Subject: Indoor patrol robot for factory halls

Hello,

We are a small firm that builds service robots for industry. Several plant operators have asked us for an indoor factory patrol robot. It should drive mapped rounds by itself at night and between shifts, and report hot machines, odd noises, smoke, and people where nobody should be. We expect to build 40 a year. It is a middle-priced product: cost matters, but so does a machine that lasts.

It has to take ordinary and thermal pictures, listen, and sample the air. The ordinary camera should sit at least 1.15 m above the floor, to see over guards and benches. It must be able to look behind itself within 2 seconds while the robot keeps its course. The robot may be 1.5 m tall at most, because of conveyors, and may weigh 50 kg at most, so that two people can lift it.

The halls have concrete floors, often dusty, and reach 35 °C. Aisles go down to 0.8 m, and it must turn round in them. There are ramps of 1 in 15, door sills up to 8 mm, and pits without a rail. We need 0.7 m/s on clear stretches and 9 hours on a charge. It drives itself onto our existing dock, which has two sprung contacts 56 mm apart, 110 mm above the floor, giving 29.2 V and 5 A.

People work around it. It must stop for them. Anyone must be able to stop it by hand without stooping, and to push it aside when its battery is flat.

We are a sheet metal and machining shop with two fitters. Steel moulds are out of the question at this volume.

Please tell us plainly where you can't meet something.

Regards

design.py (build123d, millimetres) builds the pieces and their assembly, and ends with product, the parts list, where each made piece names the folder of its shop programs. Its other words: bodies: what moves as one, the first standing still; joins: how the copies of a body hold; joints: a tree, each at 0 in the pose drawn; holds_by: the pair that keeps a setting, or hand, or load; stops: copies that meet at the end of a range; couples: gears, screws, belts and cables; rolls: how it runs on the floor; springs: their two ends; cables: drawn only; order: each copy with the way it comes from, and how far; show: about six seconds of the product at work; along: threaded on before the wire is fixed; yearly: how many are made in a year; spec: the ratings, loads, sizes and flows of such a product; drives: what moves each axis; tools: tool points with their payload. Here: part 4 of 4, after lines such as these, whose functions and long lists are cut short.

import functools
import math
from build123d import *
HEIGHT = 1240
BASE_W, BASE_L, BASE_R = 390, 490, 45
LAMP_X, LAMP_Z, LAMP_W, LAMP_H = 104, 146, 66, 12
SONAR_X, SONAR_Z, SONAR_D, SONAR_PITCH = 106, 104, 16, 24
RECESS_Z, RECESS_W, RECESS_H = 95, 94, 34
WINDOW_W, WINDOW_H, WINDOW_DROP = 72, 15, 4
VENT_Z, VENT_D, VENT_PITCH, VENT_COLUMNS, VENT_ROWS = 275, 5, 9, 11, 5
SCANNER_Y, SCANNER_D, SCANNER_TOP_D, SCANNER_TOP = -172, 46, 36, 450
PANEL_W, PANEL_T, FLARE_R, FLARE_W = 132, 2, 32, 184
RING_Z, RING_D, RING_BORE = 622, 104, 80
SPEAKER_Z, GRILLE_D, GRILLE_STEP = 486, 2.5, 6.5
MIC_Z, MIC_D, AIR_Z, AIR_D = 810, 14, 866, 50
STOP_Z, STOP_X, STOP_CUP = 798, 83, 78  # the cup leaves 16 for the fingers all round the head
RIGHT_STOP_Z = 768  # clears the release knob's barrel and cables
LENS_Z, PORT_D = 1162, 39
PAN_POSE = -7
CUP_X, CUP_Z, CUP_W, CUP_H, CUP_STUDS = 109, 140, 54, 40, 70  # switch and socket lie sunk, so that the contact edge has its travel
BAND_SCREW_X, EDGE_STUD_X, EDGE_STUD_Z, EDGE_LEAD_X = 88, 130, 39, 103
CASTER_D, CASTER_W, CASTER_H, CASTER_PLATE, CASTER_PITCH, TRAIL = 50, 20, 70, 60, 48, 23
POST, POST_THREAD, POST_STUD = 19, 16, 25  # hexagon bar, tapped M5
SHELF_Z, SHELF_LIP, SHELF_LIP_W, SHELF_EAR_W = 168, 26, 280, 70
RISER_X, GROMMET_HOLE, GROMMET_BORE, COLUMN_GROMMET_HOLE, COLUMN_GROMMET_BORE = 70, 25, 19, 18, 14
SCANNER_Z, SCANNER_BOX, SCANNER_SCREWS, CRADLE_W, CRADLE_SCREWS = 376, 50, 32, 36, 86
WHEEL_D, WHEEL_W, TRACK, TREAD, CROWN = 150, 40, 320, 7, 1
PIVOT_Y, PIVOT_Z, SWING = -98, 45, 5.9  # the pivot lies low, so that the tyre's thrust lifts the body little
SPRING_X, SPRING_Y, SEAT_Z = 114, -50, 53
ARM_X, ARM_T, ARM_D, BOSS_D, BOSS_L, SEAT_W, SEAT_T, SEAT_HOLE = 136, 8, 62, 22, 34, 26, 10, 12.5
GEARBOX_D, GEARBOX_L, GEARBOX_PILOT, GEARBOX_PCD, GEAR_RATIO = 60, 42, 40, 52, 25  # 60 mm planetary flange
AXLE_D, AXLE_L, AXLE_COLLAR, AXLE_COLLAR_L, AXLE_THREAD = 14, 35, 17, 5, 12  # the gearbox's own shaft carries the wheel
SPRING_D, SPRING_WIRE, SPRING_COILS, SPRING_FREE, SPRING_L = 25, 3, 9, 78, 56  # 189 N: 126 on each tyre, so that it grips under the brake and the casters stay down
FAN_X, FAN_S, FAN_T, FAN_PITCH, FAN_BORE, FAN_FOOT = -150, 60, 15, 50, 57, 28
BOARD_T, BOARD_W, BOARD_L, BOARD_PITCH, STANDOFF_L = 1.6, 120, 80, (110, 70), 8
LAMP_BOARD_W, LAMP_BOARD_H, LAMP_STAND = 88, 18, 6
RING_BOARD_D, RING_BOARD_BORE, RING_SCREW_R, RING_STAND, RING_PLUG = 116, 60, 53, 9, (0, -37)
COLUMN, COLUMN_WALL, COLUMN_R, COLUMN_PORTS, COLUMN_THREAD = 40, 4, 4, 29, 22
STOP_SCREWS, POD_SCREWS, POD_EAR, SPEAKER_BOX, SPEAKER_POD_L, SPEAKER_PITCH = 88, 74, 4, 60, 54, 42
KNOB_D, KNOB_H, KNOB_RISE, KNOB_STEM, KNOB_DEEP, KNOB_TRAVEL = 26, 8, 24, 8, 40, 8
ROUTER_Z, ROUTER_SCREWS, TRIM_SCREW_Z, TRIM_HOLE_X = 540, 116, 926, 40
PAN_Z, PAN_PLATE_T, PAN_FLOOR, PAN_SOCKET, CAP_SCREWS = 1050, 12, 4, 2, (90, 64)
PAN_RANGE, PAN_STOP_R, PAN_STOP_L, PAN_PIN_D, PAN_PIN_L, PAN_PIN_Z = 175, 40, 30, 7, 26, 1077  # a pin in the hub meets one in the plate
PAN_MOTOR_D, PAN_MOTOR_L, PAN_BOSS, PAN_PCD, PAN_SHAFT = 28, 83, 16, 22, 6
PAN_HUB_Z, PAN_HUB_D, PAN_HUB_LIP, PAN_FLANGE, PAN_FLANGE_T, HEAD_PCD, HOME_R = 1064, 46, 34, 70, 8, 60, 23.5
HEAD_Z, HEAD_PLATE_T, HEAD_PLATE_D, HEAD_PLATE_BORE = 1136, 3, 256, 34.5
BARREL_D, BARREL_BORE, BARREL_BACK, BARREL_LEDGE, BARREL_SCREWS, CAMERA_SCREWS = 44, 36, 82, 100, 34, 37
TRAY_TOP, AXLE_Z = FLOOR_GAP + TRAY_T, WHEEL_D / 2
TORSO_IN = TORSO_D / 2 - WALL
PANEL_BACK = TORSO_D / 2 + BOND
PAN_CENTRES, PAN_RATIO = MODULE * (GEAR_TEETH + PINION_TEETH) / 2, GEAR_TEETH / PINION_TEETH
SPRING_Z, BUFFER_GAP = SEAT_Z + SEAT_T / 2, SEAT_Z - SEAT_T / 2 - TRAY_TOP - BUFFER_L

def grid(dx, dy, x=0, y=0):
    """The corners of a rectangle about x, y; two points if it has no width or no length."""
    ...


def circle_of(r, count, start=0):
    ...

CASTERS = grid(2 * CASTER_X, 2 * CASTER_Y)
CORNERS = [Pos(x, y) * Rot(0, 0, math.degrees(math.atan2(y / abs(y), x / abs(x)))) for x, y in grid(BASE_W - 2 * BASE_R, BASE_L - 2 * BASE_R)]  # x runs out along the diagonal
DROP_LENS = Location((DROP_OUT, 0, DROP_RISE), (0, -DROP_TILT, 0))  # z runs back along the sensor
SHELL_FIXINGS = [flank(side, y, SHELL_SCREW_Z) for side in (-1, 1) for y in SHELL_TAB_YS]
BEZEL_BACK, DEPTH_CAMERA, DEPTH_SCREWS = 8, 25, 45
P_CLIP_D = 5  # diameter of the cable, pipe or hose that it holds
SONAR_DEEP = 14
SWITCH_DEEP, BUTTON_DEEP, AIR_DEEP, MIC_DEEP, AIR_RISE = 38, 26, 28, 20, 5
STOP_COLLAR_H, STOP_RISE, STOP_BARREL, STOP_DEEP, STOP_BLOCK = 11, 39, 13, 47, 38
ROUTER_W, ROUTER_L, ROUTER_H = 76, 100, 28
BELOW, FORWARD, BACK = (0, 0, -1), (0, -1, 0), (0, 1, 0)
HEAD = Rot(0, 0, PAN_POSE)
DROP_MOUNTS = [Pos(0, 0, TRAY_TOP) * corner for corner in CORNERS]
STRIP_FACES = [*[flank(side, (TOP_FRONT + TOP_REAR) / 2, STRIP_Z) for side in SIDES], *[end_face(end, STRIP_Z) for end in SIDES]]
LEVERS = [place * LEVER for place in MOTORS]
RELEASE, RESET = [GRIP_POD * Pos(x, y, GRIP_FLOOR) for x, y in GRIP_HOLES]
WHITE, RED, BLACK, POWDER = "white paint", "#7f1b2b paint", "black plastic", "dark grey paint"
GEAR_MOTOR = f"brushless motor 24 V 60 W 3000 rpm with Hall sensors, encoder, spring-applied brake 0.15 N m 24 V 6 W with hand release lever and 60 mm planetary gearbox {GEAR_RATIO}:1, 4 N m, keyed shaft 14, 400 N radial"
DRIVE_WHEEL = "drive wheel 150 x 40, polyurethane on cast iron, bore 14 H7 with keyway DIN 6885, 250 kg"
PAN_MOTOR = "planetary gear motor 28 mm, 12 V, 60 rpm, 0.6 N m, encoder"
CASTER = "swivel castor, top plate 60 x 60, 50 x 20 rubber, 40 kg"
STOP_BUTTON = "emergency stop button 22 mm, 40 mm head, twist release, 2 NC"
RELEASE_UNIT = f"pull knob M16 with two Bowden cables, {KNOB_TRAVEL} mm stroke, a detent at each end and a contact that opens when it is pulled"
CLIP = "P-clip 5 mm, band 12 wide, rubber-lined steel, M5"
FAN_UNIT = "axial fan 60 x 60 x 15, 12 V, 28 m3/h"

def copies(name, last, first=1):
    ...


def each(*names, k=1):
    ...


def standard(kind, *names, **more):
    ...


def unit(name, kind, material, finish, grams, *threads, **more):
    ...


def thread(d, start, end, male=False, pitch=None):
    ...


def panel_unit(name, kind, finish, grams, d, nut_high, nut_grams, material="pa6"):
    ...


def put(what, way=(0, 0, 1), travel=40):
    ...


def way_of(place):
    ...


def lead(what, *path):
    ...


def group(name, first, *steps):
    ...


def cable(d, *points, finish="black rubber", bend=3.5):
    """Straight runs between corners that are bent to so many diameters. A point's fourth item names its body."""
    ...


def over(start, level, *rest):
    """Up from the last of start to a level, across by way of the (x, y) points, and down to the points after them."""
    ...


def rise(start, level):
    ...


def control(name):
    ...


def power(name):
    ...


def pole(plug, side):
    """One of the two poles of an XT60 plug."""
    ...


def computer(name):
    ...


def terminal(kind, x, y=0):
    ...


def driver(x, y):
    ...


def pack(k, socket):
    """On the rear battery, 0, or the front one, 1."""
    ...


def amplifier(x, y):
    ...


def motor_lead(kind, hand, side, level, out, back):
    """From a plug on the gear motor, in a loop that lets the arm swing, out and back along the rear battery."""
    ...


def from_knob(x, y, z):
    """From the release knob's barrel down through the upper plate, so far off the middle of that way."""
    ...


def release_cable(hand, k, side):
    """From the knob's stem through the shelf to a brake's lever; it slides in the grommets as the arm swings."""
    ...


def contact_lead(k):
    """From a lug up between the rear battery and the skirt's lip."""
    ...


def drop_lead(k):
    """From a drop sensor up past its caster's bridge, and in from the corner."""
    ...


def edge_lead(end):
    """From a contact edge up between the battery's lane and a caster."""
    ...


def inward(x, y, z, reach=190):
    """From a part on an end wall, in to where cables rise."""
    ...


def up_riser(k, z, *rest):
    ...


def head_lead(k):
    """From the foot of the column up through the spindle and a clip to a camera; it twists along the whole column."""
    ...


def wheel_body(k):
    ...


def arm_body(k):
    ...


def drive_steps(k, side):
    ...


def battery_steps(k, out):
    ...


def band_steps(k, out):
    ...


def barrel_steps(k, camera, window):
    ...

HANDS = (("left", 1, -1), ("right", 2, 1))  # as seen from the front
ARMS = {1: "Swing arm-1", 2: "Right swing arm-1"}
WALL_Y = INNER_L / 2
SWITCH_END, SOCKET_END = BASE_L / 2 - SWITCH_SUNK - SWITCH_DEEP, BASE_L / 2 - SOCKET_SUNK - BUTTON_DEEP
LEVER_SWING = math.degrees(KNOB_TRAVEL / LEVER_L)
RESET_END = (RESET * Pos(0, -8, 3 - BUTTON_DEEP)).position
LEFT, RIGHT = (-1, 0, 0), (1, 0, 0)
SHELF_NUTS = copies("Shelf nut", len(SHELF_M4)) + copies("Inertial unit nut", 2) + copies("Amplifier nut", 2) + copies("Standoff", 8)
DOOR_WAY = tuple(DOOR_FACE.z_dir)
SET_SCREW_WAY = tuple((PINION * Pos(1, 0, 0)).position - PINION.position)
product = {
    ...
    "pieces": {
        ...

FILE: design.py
        # Wheel, gearbox, pivot, clevis, rod, post, column, foot, pan and head screws, the studs in the posts, the set screw and the plain nuts get medium threadlocker, which is left out
        **standard("ISO7380 M3x6", "Drop sensor screw", "Board screw", "Scanner screw"), **standard("ISO7380 M3x8", "Depth camera screw", "Inertial unit screw", "Amplifier screw"),
        **standard("ISO7380 M4x6", "Rail screw", "Fan bracket screw", "Cradle screw", "Bracket screw", "Battery stop screw"), **standard("ISO7380 M4x8", "Skirt screw", finish=WHITE), **standard("ISO7380 M4x10", "Shell screw", finish=WHITE),
        **standard("ISO7380 M4x8", "Cover screw", "Stop pod screw", "Grip pod screw", "Speaker pod screw", "Router screw", "Trim screw", "Driver screw", "Computer screw"), **standard("ISO7380 M4x8", "Band screw", finish=RED),
        **standard("ISO7380 M4x12", "Deck screw"), **standard("ISO7380 M4x20", "Fan screw"), **standard("ISO7380 M4x10", "Strap screw"), **standard(f"ISO4026 M5x{POST_STUD}", "Post stud"),
        **standard("ISO7380 M5x12", "Rod screw", "Head screw", "Wheel screw"), **standard("ISO7380 M5x16", "Door screw"), **standard("ISO7380 M6x16", "Caster screw", "Clevis screw"),
        **standard("ISO4762 M3x8", "Pan motor screw"), **standard("ISO4762 M4x16", "Cap screw"), **standard("ISO4762 M5x16", "Gearbox screw"), **standard("ISO4762 M6x20", "Pan plate screw"),
        **standard("ISO4762 M6x25", "Column screw"), **standard("ISO4762 M8x16", "Foot screw"), **standard("ISO4026 M3x4", "Pinion set screw"),
        **standard("ISO10642 M3x8", "Torso screw"), **standard("ISO10642 M3x20", "Contact screw"), **standard("ISO10642 M5x16", "Plate screw"),
        **standard("TAPPING 2.9x9.5", "Block screw", "Speaker screw", "Ring screw", "Barrel screw", "Camera screw", "Underside screw", "Panel screw"), **standard("TAPPING 2.9x16", "Dome screw"),
        **standard("ISO4032 M3", "Sonar nut", "Lamp nut", "Bezel nut", "Contact nut", "Cup nut"), **standard("ISO4032 M4", "Edge nut"), **standard("ISO7040 M6", "Caster nut"), **standard("ISO7040 M8", "Preload nut"),
        **standard("STUD M3x10", "Sonar stud", "Bezel stud", "Cup stud", finish=WHITE), **standard("STUD M3x15", "Lamp stud", finish=WHITE), **standard("STANDOFF M3x10", "Standoff"),
        **standard("CLINCH M4", "Cover nut", "Shelf nut", "Skirt nut", "Shell nut", "Fan nut"), **standard("CLINCH M3", "Inertial unit nut", "Amplifier nut", "Bracket nut"),
        **standard("ISO2338 4x12", "Clevis dowel", "Foot dowel"), **standard("ISO2338 4x10", "Head dowel"), **standard("MAGNET 3x2", "Home magnet"),
        **standard("BEARING 6805", "Pan bearing inner", "Pan bearing outer"),
        **unit("Pivot screw", "shoulder screw 10 x 50, M8, ISO 7379, 12.9", "alloy steel 12.9", "blackened steel", 45, thread(8, (0, 0, -2.8), (0, 0, -13), True)),
        **unit("Pivot bush", "flanged plain bush 10 x 12 x 10, flange 18, plastic", "filled pa6 with solid lubricant", "dark grey plastic", 0.7),  # sold oversize, drawn as pressed in
        **unit("Pan stop", "hardened dowel pin 4 m6 x 30, steel, ISO 8734", "hardened steel 100Cr6", "bright steel", 3),
        **unit("Spindle circlip", "shaft circlip DIN 471 25 x 1.2, groove 23.9 x 1.3", "spring steel", "blackened spring steel", 1.8),
        **unit("Wheel key", "parallel key DIN6885 A 5 x 5 x 25, steel C45", "steel C45", "bright steel", 4.7),
        **unit("End washer", "shaft end washer 22 x 5.5 x 2.5", "mild steel", "zinc steel", 7),
        **unit("Post screw", "button head screw with flange M5 x 16, ISO 7380-2, 10.9", "alloy steel 10.9", "blackened steel", 3.4, thread(5, (0, 0, 0), (0, 0, -16), True)),
        **unit("Contact lug", "crimp ring terminal M3, red, 0.5-1.5 mm2", "copper, tinned", "tin", 0.5), **unit("Contact washer", "spring lock washer M3, DIN 127 B, 3.1 x 6.2 x 0.8", "zinc steel", "zinc steel", 0.11),
        **unit("Door nut", "blind rivet nut M5, flat head, sheet 3-5.5, steel", "zinc steel", "zinc steel", 2.2, thread(5, (0, 0, -5.5), (0, 0, -11)), set=True),
        **unit("Clip band", CLIP, "zinc steel", "zinc steel", 4.2), **unit("Clip liner", CLIP, "rubber", "black rubber", 0.6, flexible=True),
        **unit("Column grommet", "rubber grommet for an 18 mm hole, 18 x 14, 5 mm panel", "rubber", "black rubber", 2.2, flexible=True),
        **unit("Shelf grommet", "rubber grommet for a 12 mm hole, 12 x 8, 2 mm panel", "rubber", "black rubber", 1, flexible=True),
        **unit("Riser grommet", "rubber grommet for a 25 mm hole, 25 x 19, 5 mm panel", "rubber", "black rubber", 3.7, flexible=True),
        **unit("Caster plate", CASTER, "zinc steel", "zinc steel", 86), **unit("Caster fork", CASTER, "zinc steel", "zinc steel", 93), **unit("Caster wheel", CASTER, "rubber", "grey", 33),
        **unit("Gearbox", GEAR_MOTOR, "steel", "steel", 700, *[thread(5, (x, y, 0), (x, y, -13)) for x, y in circle_of(GEARBOX_PCD / 2, 4, 45)]),
        **unit("Drive motor", GEAR_MOTOR, "aluminium and steel", "black paint", 560), **unit("Motor brake", GEAR_MOTOR, "steel", "zinc steel", 250), **unit("Motor encoder", GEAR_MOTOR, "aluminium", "black paint", 40),
        **unit("Gearbox shaft", GEAR_MOTOR, "steel C45", "steel", 82, thread(5, (0, 0, AXLE_L), (0, 0, AXLE_L - AXLE_THREAD))),
        **unit("Brake lever", GEAR_MOTOR, "steel", "zinc steel", 3),
        **unit("Wheel hub", DRIVE_WHEEL, "cast iron", "grey paint", 1520), **unit("Tyre", DRIVE_WHEEL, "polyurethane", "dark grey plastic", 140),
        **unit("Pan motor", PAN_MOTOR, "steel and zinc", "steel", 185, *[thread(3, (x, y, 0), (x, y, -5)) for x, y in circle_of(PAN_PCD / 2, 4, 45)]), **unit("Pan motor shaft", PAN_MOTOR, "steel C45", "steel", 6),
        **unit("Battery", "LiFePO4 battery pack 12.8 V 36 Ah for use in series, with handle, protection board, thermistor and charge counter on isolated CAN", "cells in a plastic case", "#2456a4 plastic", 4200),
        **unit("Motor driver", "two-channel brushless motor driver 24 V, 2 x 10 A, CAN, safe torque off, separate logic supply, four outputs for direction and speed", "aluminium", "black paint", 380),
        **unit("Computer", "fanless box computer 12 V 30 W", "aluminium", "dark grey paint", 1100),
        **unit("Amplifier", "class D audio amplifier module 12 V, 10 W into 4 ohm, line input", "aluminium", "black paint", 45),
        **unit("Mounting rail", "DIN rail 35 x 7.5, 108 long", "zinc steel", "zinc steel", 36),
        **unit("Fuse holder", "DIN rail fuse holder with fuse 10 x 38, 30 A", "pa6", "white plastic", 65),
        **unit("Contactor", "DIN rail contactor 25 A, two poles and a mirror contact, coil 24 V (20 to 30) with suppressor", "pa6", "grey plastic", 230),
        **unit("Safety relay", "configurable safety relay 24 V (20 to 30), 20 inputs, four safe outputs 2 A, four signal outputs, feedback loop, muting, automatic and monitored reset", "pa6", "yellow plastic", 280),
        **unit("Inertial unit", "inertial measuring unit, USB 5 V", "aluminium", "#c8641e paint", 30),
        **unit("Fan frame", FAN_UNIT, "pbt, glass-filled", BLACK, 25), **unit("Fan rotor", FAN_UNIT, "pbt, glass-filled", "dark grey plastic", 17),
        **unit("Drop sensor", "laser distance sensor 5 V in a 12 mm barrel, open collector, on while it sees the floor", "ABS", BLACK, 10), **unit("Sonar", "ultrasonic range sensor 5 V, two 16 mm transducers", "ABS", BLACK, 22),
        **unit("Laser scanner", "laser scanner 270 degrees, 10 m, 10 to 30 V, Ethernet, four stop fields chosen by two inputs, two switching outputs", "PC and aluminium", BLACK, 140, *[thread(3, (x, y, 0), (x, y, 6)) for x, y in grid(SCANNER_SCREWS, 0)]),
        **unit("Depth camera", "depth camera 90 x 25 x 25, USB 5 V", "aluminium", "aluminium", 72, *[thread(3, (x, -DEPTH_CAMERA / 2, -DEPTH_CAMERA / 2), (x, 6 - DEPTH_CAMERA / 2, -DEPTH_CAMERA / 2)) for x, _ in grid(DEPTH_SCREWS, 0)]),
        **unit("Contact edge", "pressure-sensitive safety edge 356 x 20 x 16, NC, on a steel rail with M4 studs", "rubber EPDM on steel", "black rubber", 160, *[thread(4, (x, y, 0), (x, y, -7), True) for x, y in grid(2 * EDGE_STUD_X, 0)]),
        **panel_unit("Main switch", "rotary battery switch 22 mm, 32 A", BLACK, 45, 22, 4, 8.5), **panel_unit("Charge socket", "GX16 panel socket, 3 pins, 7 A", "nickel", 12, 16, 3, 2.8, "zinc"),
        **panel_unit("Reset button", "panel push button 16 mm, momentary, 2 A", "stainless steel", 16, 16, 3, 2.8, "stainless steel"),
        **panel_unit("Release barrel", RELEASE_UNIT, "nickel", 50, 16, 3, 2.8, "brass"), **unit("Release knob", RELEASE_UNIT, "steel", "yellow plastic", 28),
        **panel_unit("Air sensor", "panel sensor for gas, smoke and humidity, 5 V, M20", "white plastic", 25, 20, 4, 6.2), **panel_unit("Microphone", "panel microphone 5 V, M12", "#b9767c paint", 8, 12, 3, 2),
        **unit("Stop button body", STOP_BUTTON, "pa6", BLACK, 14, thread(22, (0, 0, -STOP_BARREL), (0, 0, -0.5), True, 1.5)), **unit("Stop button head", STOP_BUTTON, "pa6", "#a01822 plastic", 14),
        **unit("Stop button nut", STOP_BUTTON, "pa6", "grey plastic", 4, thread(22, (0, 0, -8), (0, 0, -2), False, 1.5)), **unit("Stop button contacts", STOP_BUTTON, "pa6", "grey plastic", 28),
        **unit("Speaker", "2 inch loudspeaker on a square flange, 4 ohm, 5 W", "zinc steel", "dark grey paint", 106),
        **unit("Radio router", "WLAN and 4G router 12 V 5 W with two antennas", "aluminium", "black paint", 260),
        **unit("Home sensor", "Hall switch 5 V in a 4 mm barrel", "stainless steel", "stainless steel", 2),
        **unit("Head camera", "camera module 1920 x 1080, M12 x 0.5 lens, USB 5 V", "aluminium", "black paint", 35),
        **unit("Thermal camera", "thermal camera module 256 x 192, USB 5 V", "aluminium", "black paint", 35),
        **unit("Thermal window", "germanium window 35 x 2", "glass", "dark grey", 10),
    },
    "bodies": {
        "base": ["Chassis tray-1"],
        **{f"{hand} arm": arm_body(k) for hand, k, _ in HANDS},
        **{f"{hand} wheel": wheel_body(k) for hand, k, _ in HANDS},
        **{f"caster {part} {k}": [f"Caster {part}-{k}"] for part in ("fork", "wheel") for k in range(1, 5)},
        "head": [*each("Pan hub", "Home magnet", "Hub pin", "Head plate", "Head camera", "Thermal camera", "Head window", "Thermal window", "Head underside", "Dome", "Dome ring"), *copies("Head dowel", 2), *copies("Pan bearing outer", 2), *copies("Camera barrel", 2), *copies("Clip band", 2), *copies("Clip liner", 2),
                 *[c for name in ("Head screw", "Barrel screw", "Camera screw", "Underside screw", "Dome screw") for c in copies(name, 4)]],
        "pinion": each("Pinion", "Pinion set screw", "Pan motor shaft"),
        "fan": ["Fan rotor-1"],
        "stop button": ["Stop button head-1"],
        "right stop button": ["Stop button head-2"],
        "release knob": ["Release knob-1"],
        **{f"{hand} brake lever": [f"Brake lever-{k}"] for hand, k, _ in HANDS},
    },
    "joins": [
        *[[c, "Chassis tray-1", "weld"] for c in copies("Caster bridge", 4)],  # MIG, at the tabs from below and inside both legs
        *[[f"Pivot bush-{k}", ARMS[(k + 1) // 2], "press"] for k in range(1, 5)], *[[f"Clevis dowel-{k}", f"Clevis-{(k + 1) // 2}", "press"] for k in range(1, 5)],
        *[[c, "Column foot-1", "press"] for c in copies("Foot dowel", 2)],
        *[[c, "Pan hub-1", "press"] for c in copies("Head dowel", 2) + ["Hub pin-1"]], ["Pan stop-1", "Pan plate-1", "press"],
        *[[f"Drop sensor-{k}", f"Drop mount-{k}", "glue"] for k in range(1, 5)],
        *[[f"Buffer-{k}", f"Guide rod-{2 - k % 2}", "press"] for k in range(1, 5)],
        *[[c, "Front skirt-1", "press"] for c in copies("Sonar stud", 4) + copies("Lamp stud", 4) + copies("Bezel stud", 2)],
        *[[c, "Rear skirt-1", "press"] for c in copies("Sonar stud", 8, 5) + copies("Cup stud", 4) + copies("Cover nut", 4)],
        *[[c, "Shelf-1", "press"] for c in SHELF_NUTS + copies("Skirt nut", 4) + copies("Shell nut", 4)],
        *[[c, "Fan bracket-1", "press"] for c in copies("Fan nut", 4)],
        *[[f"Bracket nut-{k}", f"Torso bracket-{k}", "press"] for k in range(1, 5)],
        *[[c, "Base shell-1", "stake"] for c in copies("Door nut", 4)],  # pulled until its neck folds behind the wall
        *[[c, "Mounting rail-1", "snap"] for c in each("Fuse holder", "Contactor", "Safety relay")],
        *[[c, "Base shell-1", "glue"] for c in copies("Shell foot", 4) + copies("Shell strip", 4)], ["Dome ring-1", "Dome-1", "glue"],
        *[[c, "Shelf-1", "snap"] for c in copies("Shelf grommet", 2)], *[[c, "Upper plate-1", "snap"] for c in ["Riser grommet-1", *copies("Column grommet", 2)]],
        ["Spindle circlip-1", "Pan spindle-1", "snap"], ["Pan spindle-1", "Pan plate-1", "press"],
        ["Spindle liner-1", "Pan spindle-1", "press"], *[[c, "Pan hub-1", "press"] for c in copies("Pan bearing outer", 2)],
        *[[*each("Battery pad", "Battery strap", k=k), "glue"] for k in (1, 2)], ["Sensor window-1", "Camera bezel-1", "glue"], ["Light ring-1", "Torso front-1", "glue"], ["Centre disc-1", "Light ring-1", "glue"],
        ["Front panel-1", "Torso front-1", "glue"], ["Home sensor-1", "Pan plate-1", "glue"], ["Home magnet-1", "Pan hub-1", "glue"],
        ["Head window-1", "Camera barrel-1", "glue"], ["Thermal window-1", "Camera barrel-2", "glue"],
    ],
    "joints": [
        *[{"name": f"{hand} suspension", "type": "hinge", "on": "base", "moves": f"{hand} arm", "at": [side * (ARM_X - BOSS_L / 2), PIVOT_Y, PIVOT_Z], "axis": [1, 0, 0], "range": [-SWING, SWING]} for hand, _, side in HANDS],  # below 0 only in a dip of the floor
        *[{"name": f"{hand} wheel", "type": "hinge", "on": f"{hand} arm", "moves": f"{hand} wheel", "at": [side * TRACK / 2, 0, AXLE_Z], "axis": [1, 0, 0]} for hand, _, side in HANDS],
        *[{"name": f"caster swivel {k}", "type": "hinge", "on": "base", "moves": f"caster fork {k}", "at": [x, y, CASTER_H], "axis": [0, 0, 1]} for k, (x, y) in enumerate(CASTERS, 1)],
        *[{"name": f"caster wheel {k}", "type": "hinge", "on": f"caster fork {k}", "moves": f"caster wheel {k}", "at": [x, y + TRAIL, CASTER_D / 2], "axis": [1, 0, 0]} for k, (x, y) in enumerate(CASTERS, 1)],
        {"name": "pan", "type": "hinge", "on": "base", "moves": "head", "at": [0, 0, HEAD_Z], "axis": [0, 0, 1], "range": [-PAN_RANGE - PAN_POSE, PAN_RANGE - PAN_POSE]},
        {"name": "pinion", "type": "hinge", "on": "base", "moves": "pinion", "at": [PAN_CENTRES, 0, PAN_Z], "axis": [0, 0, 1]},
        {"name": "fan", "type": "hinge", "on": "base", "moves": "fan", "at": [FAN_X, 0, VENT_Z], "axis": [1, 0, 0]},
        {"name": "stop button", "type": "slide", "on": "base", "moves": "stop button", "at": [-STOP_X, 0, STOP_Z], "axis": [1, 0, 0], "range": [0, 5]},
        {"name": "right stop button", "type": "slide", "on": "base", "moves": "right stop button", "at": [STOP_X, 0, RIGHT_STOP_Z], "axis": [-1, 0, 0], "range": [0, 5]},
        {"name": "release", "type": "slide", "on": "base", "moves": "release knob", "at": list(RELEASE.position), "axis": list(BACK), "range": [0, KNOB_TRAVEL], "holds_by": each("Release barrel", "Release knob")},
        *[{"name": f"{hand} brake lever", "type": "hinge", "on": f"{hand} arm", "moves": f"{hand} brake lever", "at": list(LEVERS[k - 1].position), "axis": list(Plane(LEVERS[k - 1]).y_dir), "range": [0, LEVER_SWING]} for hand, k, _ in HANDS],
    ],
    "stops": [*[{"joint": f"{hand} suspension", "at": way * SWING, "between": [ARMS[k], f"Buffer-{k + 1 + way}"]} for hand, k, _ in HANDS for way in (-1, 1)],
              *[{"joint": "pan", "at": way * PAN_RANGE - PAN_POSE, "between": ["Hub pin-1", "Pan stop-1"]} for way in (-1, 1)]],
    "springs": [{"copy": f"Spring-{k}", "from": ["base", [side * SPRING_X, SPRING_Y, SPRING_Z + SPRING_L]], "to": [f"{hand} arm", [side * SPRING_X, SPRING_Y, SPRING_Z]]} for hand, k, side in HANDS],
    "couples": [{"follows": "pinion", "drive": "pan", "ratio": -PAN_RATIO, "between": ["Pinion-1", "Pan hub-1"]},
                *[{"follows": f"{hand} brake lever", "drive": "release", "ratio": LEVER_SWING / KNOB_TRAVEL, "cable": True} for hand, k, _ in HANDS]],
    "rolls": {"along": [0, -1, 0], "wheels": [*[[f"{hand} wheel", f"Tyre-{k}"] for hand, k, _ in HANDS], *[[f"caster wheel {k}", f"Caster wheel-{k}"] for k in range(1, 5)]]},
    "drives": [
        *[{"joint": f"{hand} wheel", "by": [f"Gearbox-{k}", f"Gearbox shaft-{k}"], "rated": 4, "peak": 8, "speed": 612, "brake": True} for hand, k, _ in HANDS],
        {"joint": "pan", "by": ["Pan motor-1", "Pan motor shaft-1"], "rated": 1.5, "peak": 3, "speed": 120},
    ],
    "tools": [{"on": "Head camera-1", "at": list((HEAD * Pos(0, -BARREL_LEDGE, LENS_Z)).position), "payload_kg": 0}],
    # Battery rail: 25.6 V from the two packs in series, 30 A fuse, main switch, power board; 3.5 A on average, 18 A peak. Each pack reports charge, current and temperature on CAN.
    # Power: stop circuit 28 W, 12 V rail 44 W, driving 12 W, sensors and pan 6 W, 90 W in all. Of 922 Wh a tenth is kept to reach the dock, which leaves 9.2 hours.
    # Charge: 29.2 V, 5 A from the dock contacts or the socket, through diodes and a 7 A fuse to the packs' side of the main switch: it charges when off, and off is dead. The control board reads both inlets' and the rail's volts.
    # Drive rail: 25.6 V, 15 A fuse on the power board, contactor, motor driver, both wheel motors (3.3 A rated, 7 A peak each); Hall sensors and encoders return to the driver. 1 k round the contactor charges the driver's capacitors.
    # Stop circuit: 25.6 V, 2 A fuse, 1.1 A: safety relay, scanner, the driver's logic and both brakes. Into the relay go the stop buttons (two NC channels, one button after the other), both contact edges, the scanner's two outputs, the release knob's contact,
    # the socket's third pin (the plug bridges it), the contactor's mirror contact and the reset button. It holds the contactor's coil and the driver's safe torque off, feeds the pan motor's bridge and reports to the control board.
    # Fields: from its encoders the driver signals ahead, astern, turning and under 0.4 m/s to the relay, which chooses the scanner's field on two lines: 400 before the contact edge (also with a broken line),
    # 150 under 0.4 m/s, a radius of 340 about the axle's middle when it turns on the spot, and none at a stand or in reverse. A pressed contact edge is muted at a stand and while the robot moves away from it.
    # Restart: after a field or an edge the relay closes by itself, 2 s after the wheels stand, and the robot backs or turns away. Stop button, charging plug and release knob need the reset button.
    # Brakes: springs apply them. The relay lifts them while all is clear and the control board asks to run. The release knob lifts both by cable, without power, and stays out; the drives are cut while it is.
    # Stopping: a brake's 50 N needs a grip of 0.49. On a floor of 0.3 the tyres still give 1.6 m/s2: with 125 ms of delay, 300 from 0.8 m/s and 100 from 0.4.
    # Driver limits: 1 m/s2; 0.8 m/s while the depth camera sees the floor ahead and the map marks no ramp or pit, else 0.35 m/s; 0.1 m/s in reverse, where it stops in 11 of the rear edge's 12 (80 ms from edge to brake).
    # Drops: the sensors see an edge 121 before a caster. The control board then ends its run signal, and the brakes stop the robot in 82 from 0.35 m/s; the driver's ramp alone takes 105.
    # 12 V, 5 A from the power board, off under 22 V: computer, router, amplifier and control board; through the control board's switches the lamps, ring and fan; through its bridge the pan motor (0.7 A rated, 1.4 A peak).
    # 5 V, 1 A and 3.3 V, made on the control board: its controller, sonars, drop sensors, air sensor, home sensor and pan encoder, each on a plug of its own. The head seeks its magnet slowly, and turns back at a stop.
    # USB 5 V from the computer: depth, head and thermal cameras, inertial unit, microphone; its line output goes through the amplifier to the speaker. CAN joins control board, motor driver and both packs.
    # Each cable holds all cores of its device, but for the batteries' and the contacts' single leads. Their plugs, and their ties to posts and column, are left out
    "cables": [
        cable(7, *over([pole(pack(0, "power"), -1), (*pole(pack(0, "power"), -1)[:2], 225), (-60, 170, 262)], 300, terminal("fuse", -32)), finish="red rubber"),
        cable(7, *over([pole(pack(0, "power"), 1)], 258, (0, 90), (28, -60), pole(pack(1, "power"), 1)), finish="blue rubber"),
        cable(7, *over([pole(pack(1, "power"), -1)], 220, (36, -60), pole(power("battery"), -1))),
        cable(3, *over([pole(pack(0, "data"), 1)], 210, (40, 80), (40, -60), control("battery"))),
        cable(3, *over([pole(pack(0, "data"), -1)], 246, (-8, -70), pack(1, "data"))),
        cable(7, *over([terminal("fuse", 35)], 312, *inward(-CUP_X - 5, SWITCH_END, CUP_Z, 160)[::-1]), finish="red rubber"),
        cable(7, *over(inward(-CUP_X + 5, SWITCH_END, CUP_Z, 165), 232, (10, 165), pole(power("battery"), 1)), finish="red rubber"),
        cable(4, *over([power("pack")], 280, (-30, 0), terminal("fuse", 27)), finish="red rubber"),
        cable(6, *over([power("drives")], 268, terminal("contactor", 33, -6)), finish="red rubber"),
        cable(6, *over([terminal("contactor", -33, -6)], 286, driver(-42, -18)), finish="red rubber"),
        cable(4, *over([control("driver")], 239, (20, -90), (20, 70), driver(42, -18))),
        cable(3, *over([power("driver")], 224, driver(10, -18))),
        cable(3, *over([terminal("relay", 35, 17)], 272, driver(-28, -18)), finish="yellow rubber"),  # safe torque off
        cable(4, *over([driver(-16, -18)], 278, terminal("relay", 44, 17)), finish="yellow rubber"),  # direction and speed
        *[cable(6, *over(motor_lead("motor", hand, side, 132, 108, 135), 226, driver(side * 44, 17))) for hand, _, side in HANDS],
        *[cable(4, *over(motor_lead("encoder", hand, side, 150, 89, 150), 240, driver(side * 30, 17))) for hand, _, side in HANDS],
        *[cable(3, *over(motor_lead("brake", hand, side, 142, 98, 122), 280 + 14 * k, terminal("relay", 27, 28 - 11 * k))) for hand, k, side in HANDS],
        *[cable(4, *release_cable(hand, k, -side), finish="grey rubber", bend=9) for hand, k, side in HANDS],  # drawn sheathed up to the lever
        cable(2.5, tuple((RELEASE * Pos(0, -6, -KNOB_DEEP)).position), *over(from_knob(0, 4.5, -6), 316, terminal("relay", 44, -17)), finish="yellow rubber"),
        cable(3, *over([power("relay")], 292, terminal("relay", 44, -4))),
        cable(4, *over([control("relay")], 297, terminal("relay", 35, -7))),
        cable(3, *over([terminal("relay", 27, -7)], 274, terminal("contactor", 38, 4))),
        cable(3, *over([terminal("relay", -35, -12)], 274, terminal("contactor", -38, 8))),
        *[cable(d, *rise([terminal("relay", x, -17)], SCANNER_Z + 22), (to, SCANNER_Y + SCANNER_BOX, SCANNER_Z + 22), (to, SCANNER_Y + SCANNER_BOX / 2, SCANNER_Z + 22), finish="yellow rubber")
          for d, x, to in ((4, 35, 12), (3, 27, -12))],  # the scanner's supply and outputs; its choice of field
        cable(4, *over([terminal("relay", 44, 6)], 330, *up_riser(4, 700, (RISER_X - 6, 40, 700), (RISER_X - 6, 40, STOP_Z - 60), (25 - STOP_X, 40, STOP_Z - 60), (25 - STOP_X, 40, STOP_Z - 5), (25 - STOP_X, STOP_BLOCK / 2, STOP_Z - 5))), finish="yellow rubber"),
        cable(4, (25 - STOP_X, -STOP_BLOCK / 2, STOP_Z - 5), (25 - STOP_X, -52, STOP_Z - 5), (48, -52, RIGHT_STOP_Z - 5), (48, -STOP_BLOCK / 2, RIGHT_STOP_Z - 5), finish="yellow rubber"),  # from one stop button to the other
        cable(3, *over(edge_lead(-1), 290, (-44, -200), (-44, -60), terminal("relay", -27, -6)), finish="yellow rubber"),
        cable(3, *rise(edge_lead(1), 185), *over([(-85, 180, 185)], 290, terminal("relay", -27, 6)), finish="yellow rubber"),
        cable(3, *over([terminal("relay", 35, 6)], 340, *up_riser(3, 690, (50, RESET_END.Y, 690), (50, RESET_END.Y, STOP_Z - 70), (RESET_END.X, RESET_END.Y, STOP_Z - 70), tuple(RESET_END))), finish="yellow rubber"),
        cable(3, *over(inward(CUP_X - 3, SOCKET_END, CUP_Z, 170), 284, terminal("relay", 40, 11)), finish="yellow rubber"),
        *[cable(3, *over(contact_lead(k), 200 + 6 * k, (74 + dx, 214), (power("charge")[0] + dx, *power("charge")[1:])), finish=colour) for k, dx, colour in ((0, 2.5, "red rubber"), (1, -2.5, "black rubber"))],
        cable(4, *over(inward(CUP_X + 2, SOCKET_END, CUP_Z), 234, power("socket"))),
        cable(4, *over([power("sense")], 238, control("sense"))),
        cable(3, *over([power("amplifier")], 204, (50, 10), amplifier(10, -12))),
        cable(2.5, *over(computer("speaker"), 226, amplifier(-10, -12))),
        cable(5, *over([power("control")], 222, control("supply"))),
        cable(4, *over(computer("supply"), 244, (50, -50), power("computer"))),
        cable(4, *over(computer("control"), 228, control("computer"))),
        cable(3, *over(computer("inertial"), 216, (0, 0, SHELF_Z + 14))),
        cable(5, *rise(computer("scanner"), 290), *rise([(0, SCANNER_Y + SCANNER_BOX, 345)], SCANNER_Z + 14), (0, SCANNER_Y + SCANNER_BOX / 2, SCANNER_Z + 14)),
        cable(4, *over([(x, BEZEL_BACK + DEPTH_CAMERA - 5 - WALL_Y, RECESS_Z - WINDOW_DROP) for x in (45, 66)], 236, *computer("depth")[::-1])),
        *[cable(P_CLIP_D, *over(computer(port), 350 + 8 * k, *head_lead(k))) for k, port in enumerate(("camera", "thermal"))],
        *[cable(3, *over(inward(side * LAMP_X, LAMP_STAND + BOARD_T - WALL_Y, LAMP_Z, 205), 244, (side * LAMP_X, -170), control(f"{hand} lamp"))) for hand, _, side in HANDS],
        *[cable(3, *over(inward(side * SONAR_X, SONAR_DEEP - WALL_Y, SONAR_Z, 197), 250, *[(-SONAR_X, -158)] * (side < 0), control(f"front {hand} sonar"))) for hand, _, side in HANDS],
        *[cable(3, *over(inward(side * (SONAR_X + 18), WALL_Y - SONAR_DEEP, SONAR_Z, 128), 252, *[[(20, 128)], [(106, 116), (106, -70)]][side > 0], control(f"rear {hand} sonar"))) for hand, _, side in HANDS],
        *[cable(3, *over(drop_lead(k), level, *by, control(f"{corner} drop"))) for k, (corner, level, *by) in enumerate((("front left", 208, (-135, -220), (119, -220)), ("rear left", 236, (20, 136)), ("front right", 214), ("rear right", 226)))],
        cable(2.5, (FAN_X + FAN_T / 2, -FAN_S / 2, VENT_Z), (FAN_X + FAN_T / 2, -100, VENT_Z), (*control("fan")[:2], VENT_Z), control("fan")),
        cable(3, *over([control("ring")], 340, (116, -50), *up_riser(7, RING_Z + RING_PLUG[1], (0, -45, RING_Z + RING_PLUG[1]), (0, RING_STAND + BOARD_T - TORSO_IN, RING_Z + RING_PLUG[1])))),
        cable(3, *over([control("air")], 346, *up_riser(8, 674, (0, -34, 674), (0, -34, AIR_Z), (0, AIR_DEEP - PANEL_BACK - PANEL_T, AIR_Z)))),
        cable(2.5, *over(computer("microphone"), 364, *up_riser(6, 664, (0, -42, 664), (0, -42, MIC_Z), (0, MIC_DEEP - PANEL_BACK - PANEL_T, MIC_Z)))),
        cable(2.5, *over([amplifier(0, 12)], 370, *up_riser(5, SPEAKER_Z, (55, -COLUMN / 2 - 12, SPEAKER_Z), (8, -COLUMN / 2 - 12, SPEAKER_Z), (8, -COLUMN / 2 - SPEAKER_POD_L + 32, SPEAKER_Z)))),
        cable(5, *over(computer("router"), 322, *up_riser(9, ROUTER_Z - 30, (RISER_X, 36, ROUTER_Z - 30), (ROUTER_W / 2, 36, ROUTER_Z - 30))), finish="blue rubber"),
        cable(3, *over([power("router")], 334, *up_riser(2, ROUTER_Z, (RISER_X, 34, ROUTER_Z), (ROUTER_W / 2, 34, ROUTER_Z)))),
        cable(4, *over([*rise([control("pan")], 290), (140, -110, 320)], 352, *up_riser(0, 686, (62, -28, 712), (62, -28, 815), (PAN_CENTRES, -2, 860), (PAN_CENTRES, -2, PAN_Z - PAN_MOTOR_L)))),
        cable(2.5, *over([control("home")], 358, *up_riser(1, 702, (74, -30, 722), (74, -30, 815), (TRIM_HOLE_X + 2, 4, 860), (TRIM_HOLE_X + 2, 4, 922), (28, 34, 945), (-HOME_R - 4, 34, 965), (-HOME_R, 0, 1005), (-HOME_R, 0, PAN_HUB_Z - 27)))),
    ],
    # Service: with its band off, a skirt drops off the shell's pegs and slides away, to the drives and sensors. A wheel slides off sideways once it hangs on its lower buffer.
    # The door opens the way to the fuses and the motor driver; the rear torso half to router, stop buttons and the chest's screws. With both halves off, deck and shell lift 250 up the column, clear of all on the shelf.
    # A battery: band, skirt and stop off at its end, its plugs pulled, the strap slackened, then the pack straight out by its handle.
    "order": [
        {"put": ["Chassis tray-1"]}, put(copies("Caster bridge", 4)),
        *[put(each("Caster plate", "Caster fork", "Caster wheel", k=k), BELOW, 80) for k in range(1, 5)], put(copies("Caster screw", 16), BELOW, 70), put(copies("Caster nut", 16)),
        *[group(f"drop {k}", f"Drop mount-{k}", put(f"Drop sensor-{k}", way_of(place * DROP_LENS), 20)) for k, place in enumerate(DROP_MOUNTS, 1)],
        *[put(f"@drop {k}", way_of(corner * Rot(0, 90, 0))) for k, corner in enumerate(CORNERS, 1)], put(copies("Drop sensor screw", 8)),
        put(copies("Guide rod", 2)), put(copies("Rod screw", 2), BELOW), put(copies("Buffer", 2), travel=125),
        *[step for _, k, side in HANDS for step in drive_steps(k, side)],
        put(copies("Buffer", 4, 3), travel=90), put(copies("Spring", 2), travel=90), put(copies("Spring cap", 2), travel=80), put(copies("Preload nut", 2)),
        put(copies("Lower post", 4), travel=130), put(copies("Post screw", 4), BELOW), put(copies("Post stud", 4)),
        *battery_steps(1, BACK), *battery_steps(2, FORWARD), put(copies("Strap screw", 4)), put(copies("Battery stop screw", 4)),

        group("shelf", "Shelf-1", put(SHELF_NUTS, BELOW), put(copies("Skirt nut", 2), RIGHT, 10), put(copies("Skirt nut", 4, 3), LEFT, 10),
              *[put(f"Shell nut-{k}", -place.z_dir, 10) for k, place in enumerate(SHELL_FIXINGS, 1)], put(copies("Shelf grommet", 2))),
        put("@shelf", travel=60), put(copies("Post", 4)), put("Motor driver-1"), put(copies("Driver screw", 4)),
        put(each("Control board", "Power board")), put(copies("Board screw", 8)), put("Inertial unit-1"), put(copies("Inertial unit screw", 2)),
        put("Computer-1"), put(copies("Computer screw", 4)), put("Amplifier-1"), put(copies("Amplifier screw", 2)),
        put("Mounting rail-1"), put(copies("Rail screw", 2)), put(each("Fuse holder", "Contactor", "Safety relay")),
        group("fan", "Fan bracket-1", put(copies("Fan nut", 4), LEFT), put(each("Fan frame", "Fan rotor"), RIGHT), put(copies("Fan screw", 4), RIGHT)),
        group("column", "Column foot-1", put("Column-1"), put(copies("Column screw", 4), BELOW), put(copies("Foot dowel", 2), BELOW)),
        group("scanner", "Scanner cradle-1", put("Laser scanner-1"), put(copies("Scanner screw", 2), BELOW)),
        group("top", "Upper plate-1", put(["Riser grommet-1", *copies("Column grommet", 2)]), put("@column"), put(copies("Foot screw", 4), BELOW), put("@scanner", BELOW, 50), put(copies("Cradle screw", 2), BELOW)),
        put("@fan", travel=240), put(copies("Fan bracket screw", 2), travel=240), put("@top"), put(copies("Plate screw", 4)),
        group("bezel", "Camera bezel-1", put("Sensor window-1", FORWARD), put("Depth camera-1", BACK), put(copies("Depth camera screw", 2), BELOW)),
        group("front skirt", "Front skirt-1", put(copies("Sonar stud", 4) + copies("Lamp stud", 4) + copies("Bezel stud", 2), FORWARD), put(copies("Sonar", 2) + copies("Lamp lens", 2), BACK), put("@bezel", BACK),
              put(copies("Lamp board", 2), BACK), put(copies("Sonar nut", 4) + copies("Lamp nut", 4) + copies("Bezel nut", 2), BACK)),
        group("rear skirt", "Rear skirt-1", put(copies("Sonar stud", 8, 5) + copies("Cup stud", 4), BACK), put(copies("Cover nut", 4), FORWARD), put(copies("Sonar", 4, 3), FORWARD), put(copies("Sonar nut", 8, 5), FORWARD),
              put(each("Switch cup", "Socket cup"), FORWARD), put(copies("Cup nut", 4), FORWARD), put(each("Main switch", "Charge socket"), BACK, 60), put(each("Main switch nut", "Charge socket nut"), FORWARD, 50)),
        group("cover", "Service cover-1", put("Contact block-1", FORWARD), put(copies("Block screw", 2), BACK), put(copies("Charging contact", 2), BACK), put(copies("Contact screw", 4), BACK),
              put(copies("Contact sleeve", 4), FORWARD), put(copies("Contact lug", 2), FORWARD), put(copies("Contact washer", 4), FORWARD), put(copies("Contact nut", 4), FORWARD)),
        put("@front skirt", FORWARD, 260), put("@rear skirt", BACK, 260), put(copies("Skirt screw", 4), LEFT), put(copies("Skirt screw", 8, 5), RIGHT), put("@cover", BACK), put(copies("Cover screw", 4), BACK),
        *band_steps(1, FORWARD), *band_steps(2, BACK), put(copies("Shell foot", 4)),
        group("shell", "Base shell-1", put(copies("Door nut", 4), DOOR_WAY, 120), *[put(f"Shell strip-{k}", place.z_dir) for k, place in enumerate(STRIP_FACES, 1)]),
        put("@shell", travel=1000), *[put(f"Shell screw-{k}", place.z_dir) for k, place in enumerate(SHELL_FIXINGS, 1)], put("Deck-1", travel=840), put(copies("Deck screw", 4)),
        put("Access door-1", DOOR_WAY, 120), put(copies("Door screw", 4), DOOR_WAY, 120),
        *[group(f"bracket {k}", f"Torso bracket-{k}", put(f"Bracket nut-{k}", FORWARD, 10)) for k in range(1, 5)],
        *[put(f"@bracket {k}", RIGHT if k < 3 else LEFT) for k in range(1, 5)], put(copies("Bracket screw", 4), RIGHT), put(copies("Bracket screw", 8, 5), LEFT),
        group("stop", "Stop pod-1", put(each("Stop button body", "Stop button head"), LEFT, 50), put("Stop button nut-1", RIGHT, 70), put("Stop button contacts-1", RIGHT, 70)), put("@stop", LEFT), put(copies("Stop pod screw", 2), LEFT),
        group("right stop", "Stop pod-2", put(each("Stop button body", "Stop button head", k=2), RIGHT, 50), put("Stop button nut-2", LEFT, 70), put("Stop button contacts-2", LEFT, 70)), put("@right stop", RIGHT), put(copies("Stop pod screw", 4, 3), RIGHT),
        group("grip", "Grip pod-1", put(each("Release barrel", "Release knob"), BACK, 80), put("Reset button-1", BACK, 60), put(each("Release barrel nut", "Reset button nut"), FORWARD, 50)), put("@grip", BACK), put(copies("Grip pod screw", 2), BACK, 70),
        put("Speaker pod-1", FORWARD), put(copies("Speaker pod screw", 2), FORWARD), put("Speaker-1", FORWARD), put(copies("Speaker screw", 4), FORWARD), put("Radio router-1", BACK), put(copies("Router screw", 2), BACK),
        group("ring", "Light ring-1", put("Centre disc-1", FORWARD), put("Ring board-1", BACK), put(copies("Ring screw", 3), BACK)),
        group("panel", "Front panel-1", put(each("Air sensor", "Microphone"), FORWARD), put(each("Air sensor nut", "Microphone nut"), BACK)),
        group("chest", "Torso front-1", put("@ring", BACK), put("@panel", FORWARD)), lead("@chest", (0, -45, 0), (0, 0, 40), (0, -120, 0)), put(copies("Panel screw", 4), BACK, 180),
        put("Torso rear-1", BACK, 100), put(copies("Torso screw", 4), BACK),
        put("Torso trim-1", travel=300), put("Trim screw-1", FORWARD), put("Trim screw-2", BACK), put("Neck sleeve-1", travel=270),
        group("pan", "Pan plate-1", put(each("Pan spindle", "Pan stop")), put("Home sensor-1", BELOW), put(each("Pan motor", "Pan motor shaft"), BELOW), put(copies("Pan motor screw", 4)), put("Pinion-1"), put("Pinion set screw-1", SET_SCREW_WAY, 8)),
        put("@pan", travel=100), put(copies("Pan plate screw", 4)),
        group("pan hub", "Pan hub-1", put("Home magnet-1", BELOW), put("Hub pin-1", way_of(HEAD * Rot(0, 90, 0))), put(copies("Head dowel", 2)), put(each("Pan bearing inner", "Pan bearing outer"), BELOW), put("Pan spacer-1", travel=75), put(each("Pan bearing inner", "Pan bearing outer", k=2))),
        put("@pan hub", travel=85), put("Spindle circlip-1"), put("Spindle liner-1", travel=100),
        put("Neck cap-1", travel=90), put(copies("Cap screw", 4)),
        barrel_steps(1, "Head camera-1", "Head window-1"), barrel_steps(2, "Thermal camera-1", "Thermal window-1"),
        group("head", "Head plate-1", put("@eye 1"), put("@eye 2"), put(copies("Barrel screw", 4), BELOW), put("Head underside-1", BELOW), put(copies("Underside screw", 4))),
        put("@head"), put(each("Clip band", "Clip liner")), put(each("Clip band", "Clip liner", k=2)), put(copies("Head screw", 4)), group("dome", "Dome-1", put("Dome ring-1", BELOW, 70)), put("@dome", travel=60),
        *[lead(f"Dome screw-{k}", (0, 0, -30), (x, y, 0)) for k, (x, y) in enumerate(circle_of(BASE_L / 2, 4, 45 + PAN_POSE), 1)],
    ],
    "show": [
        {"light": True, "seconds": 0.4},
        {"move": {"roll": 700, "pan": 7}, "seconds": 1.6},
        {"move": {"pan": 110}, "seconds": 1.1},
        {"move": {"pan": -100}, "seconds": 1.7},
        {"move": {"roll": 0, "pan": 0}, "seconds": 1.6},
    ],
    "spec": {"grams": 40000, "size": [None, None, HEIGHT], "volts": 25.6, "watts": 90, "run_hours": 9},  # the mass is an estimate
}
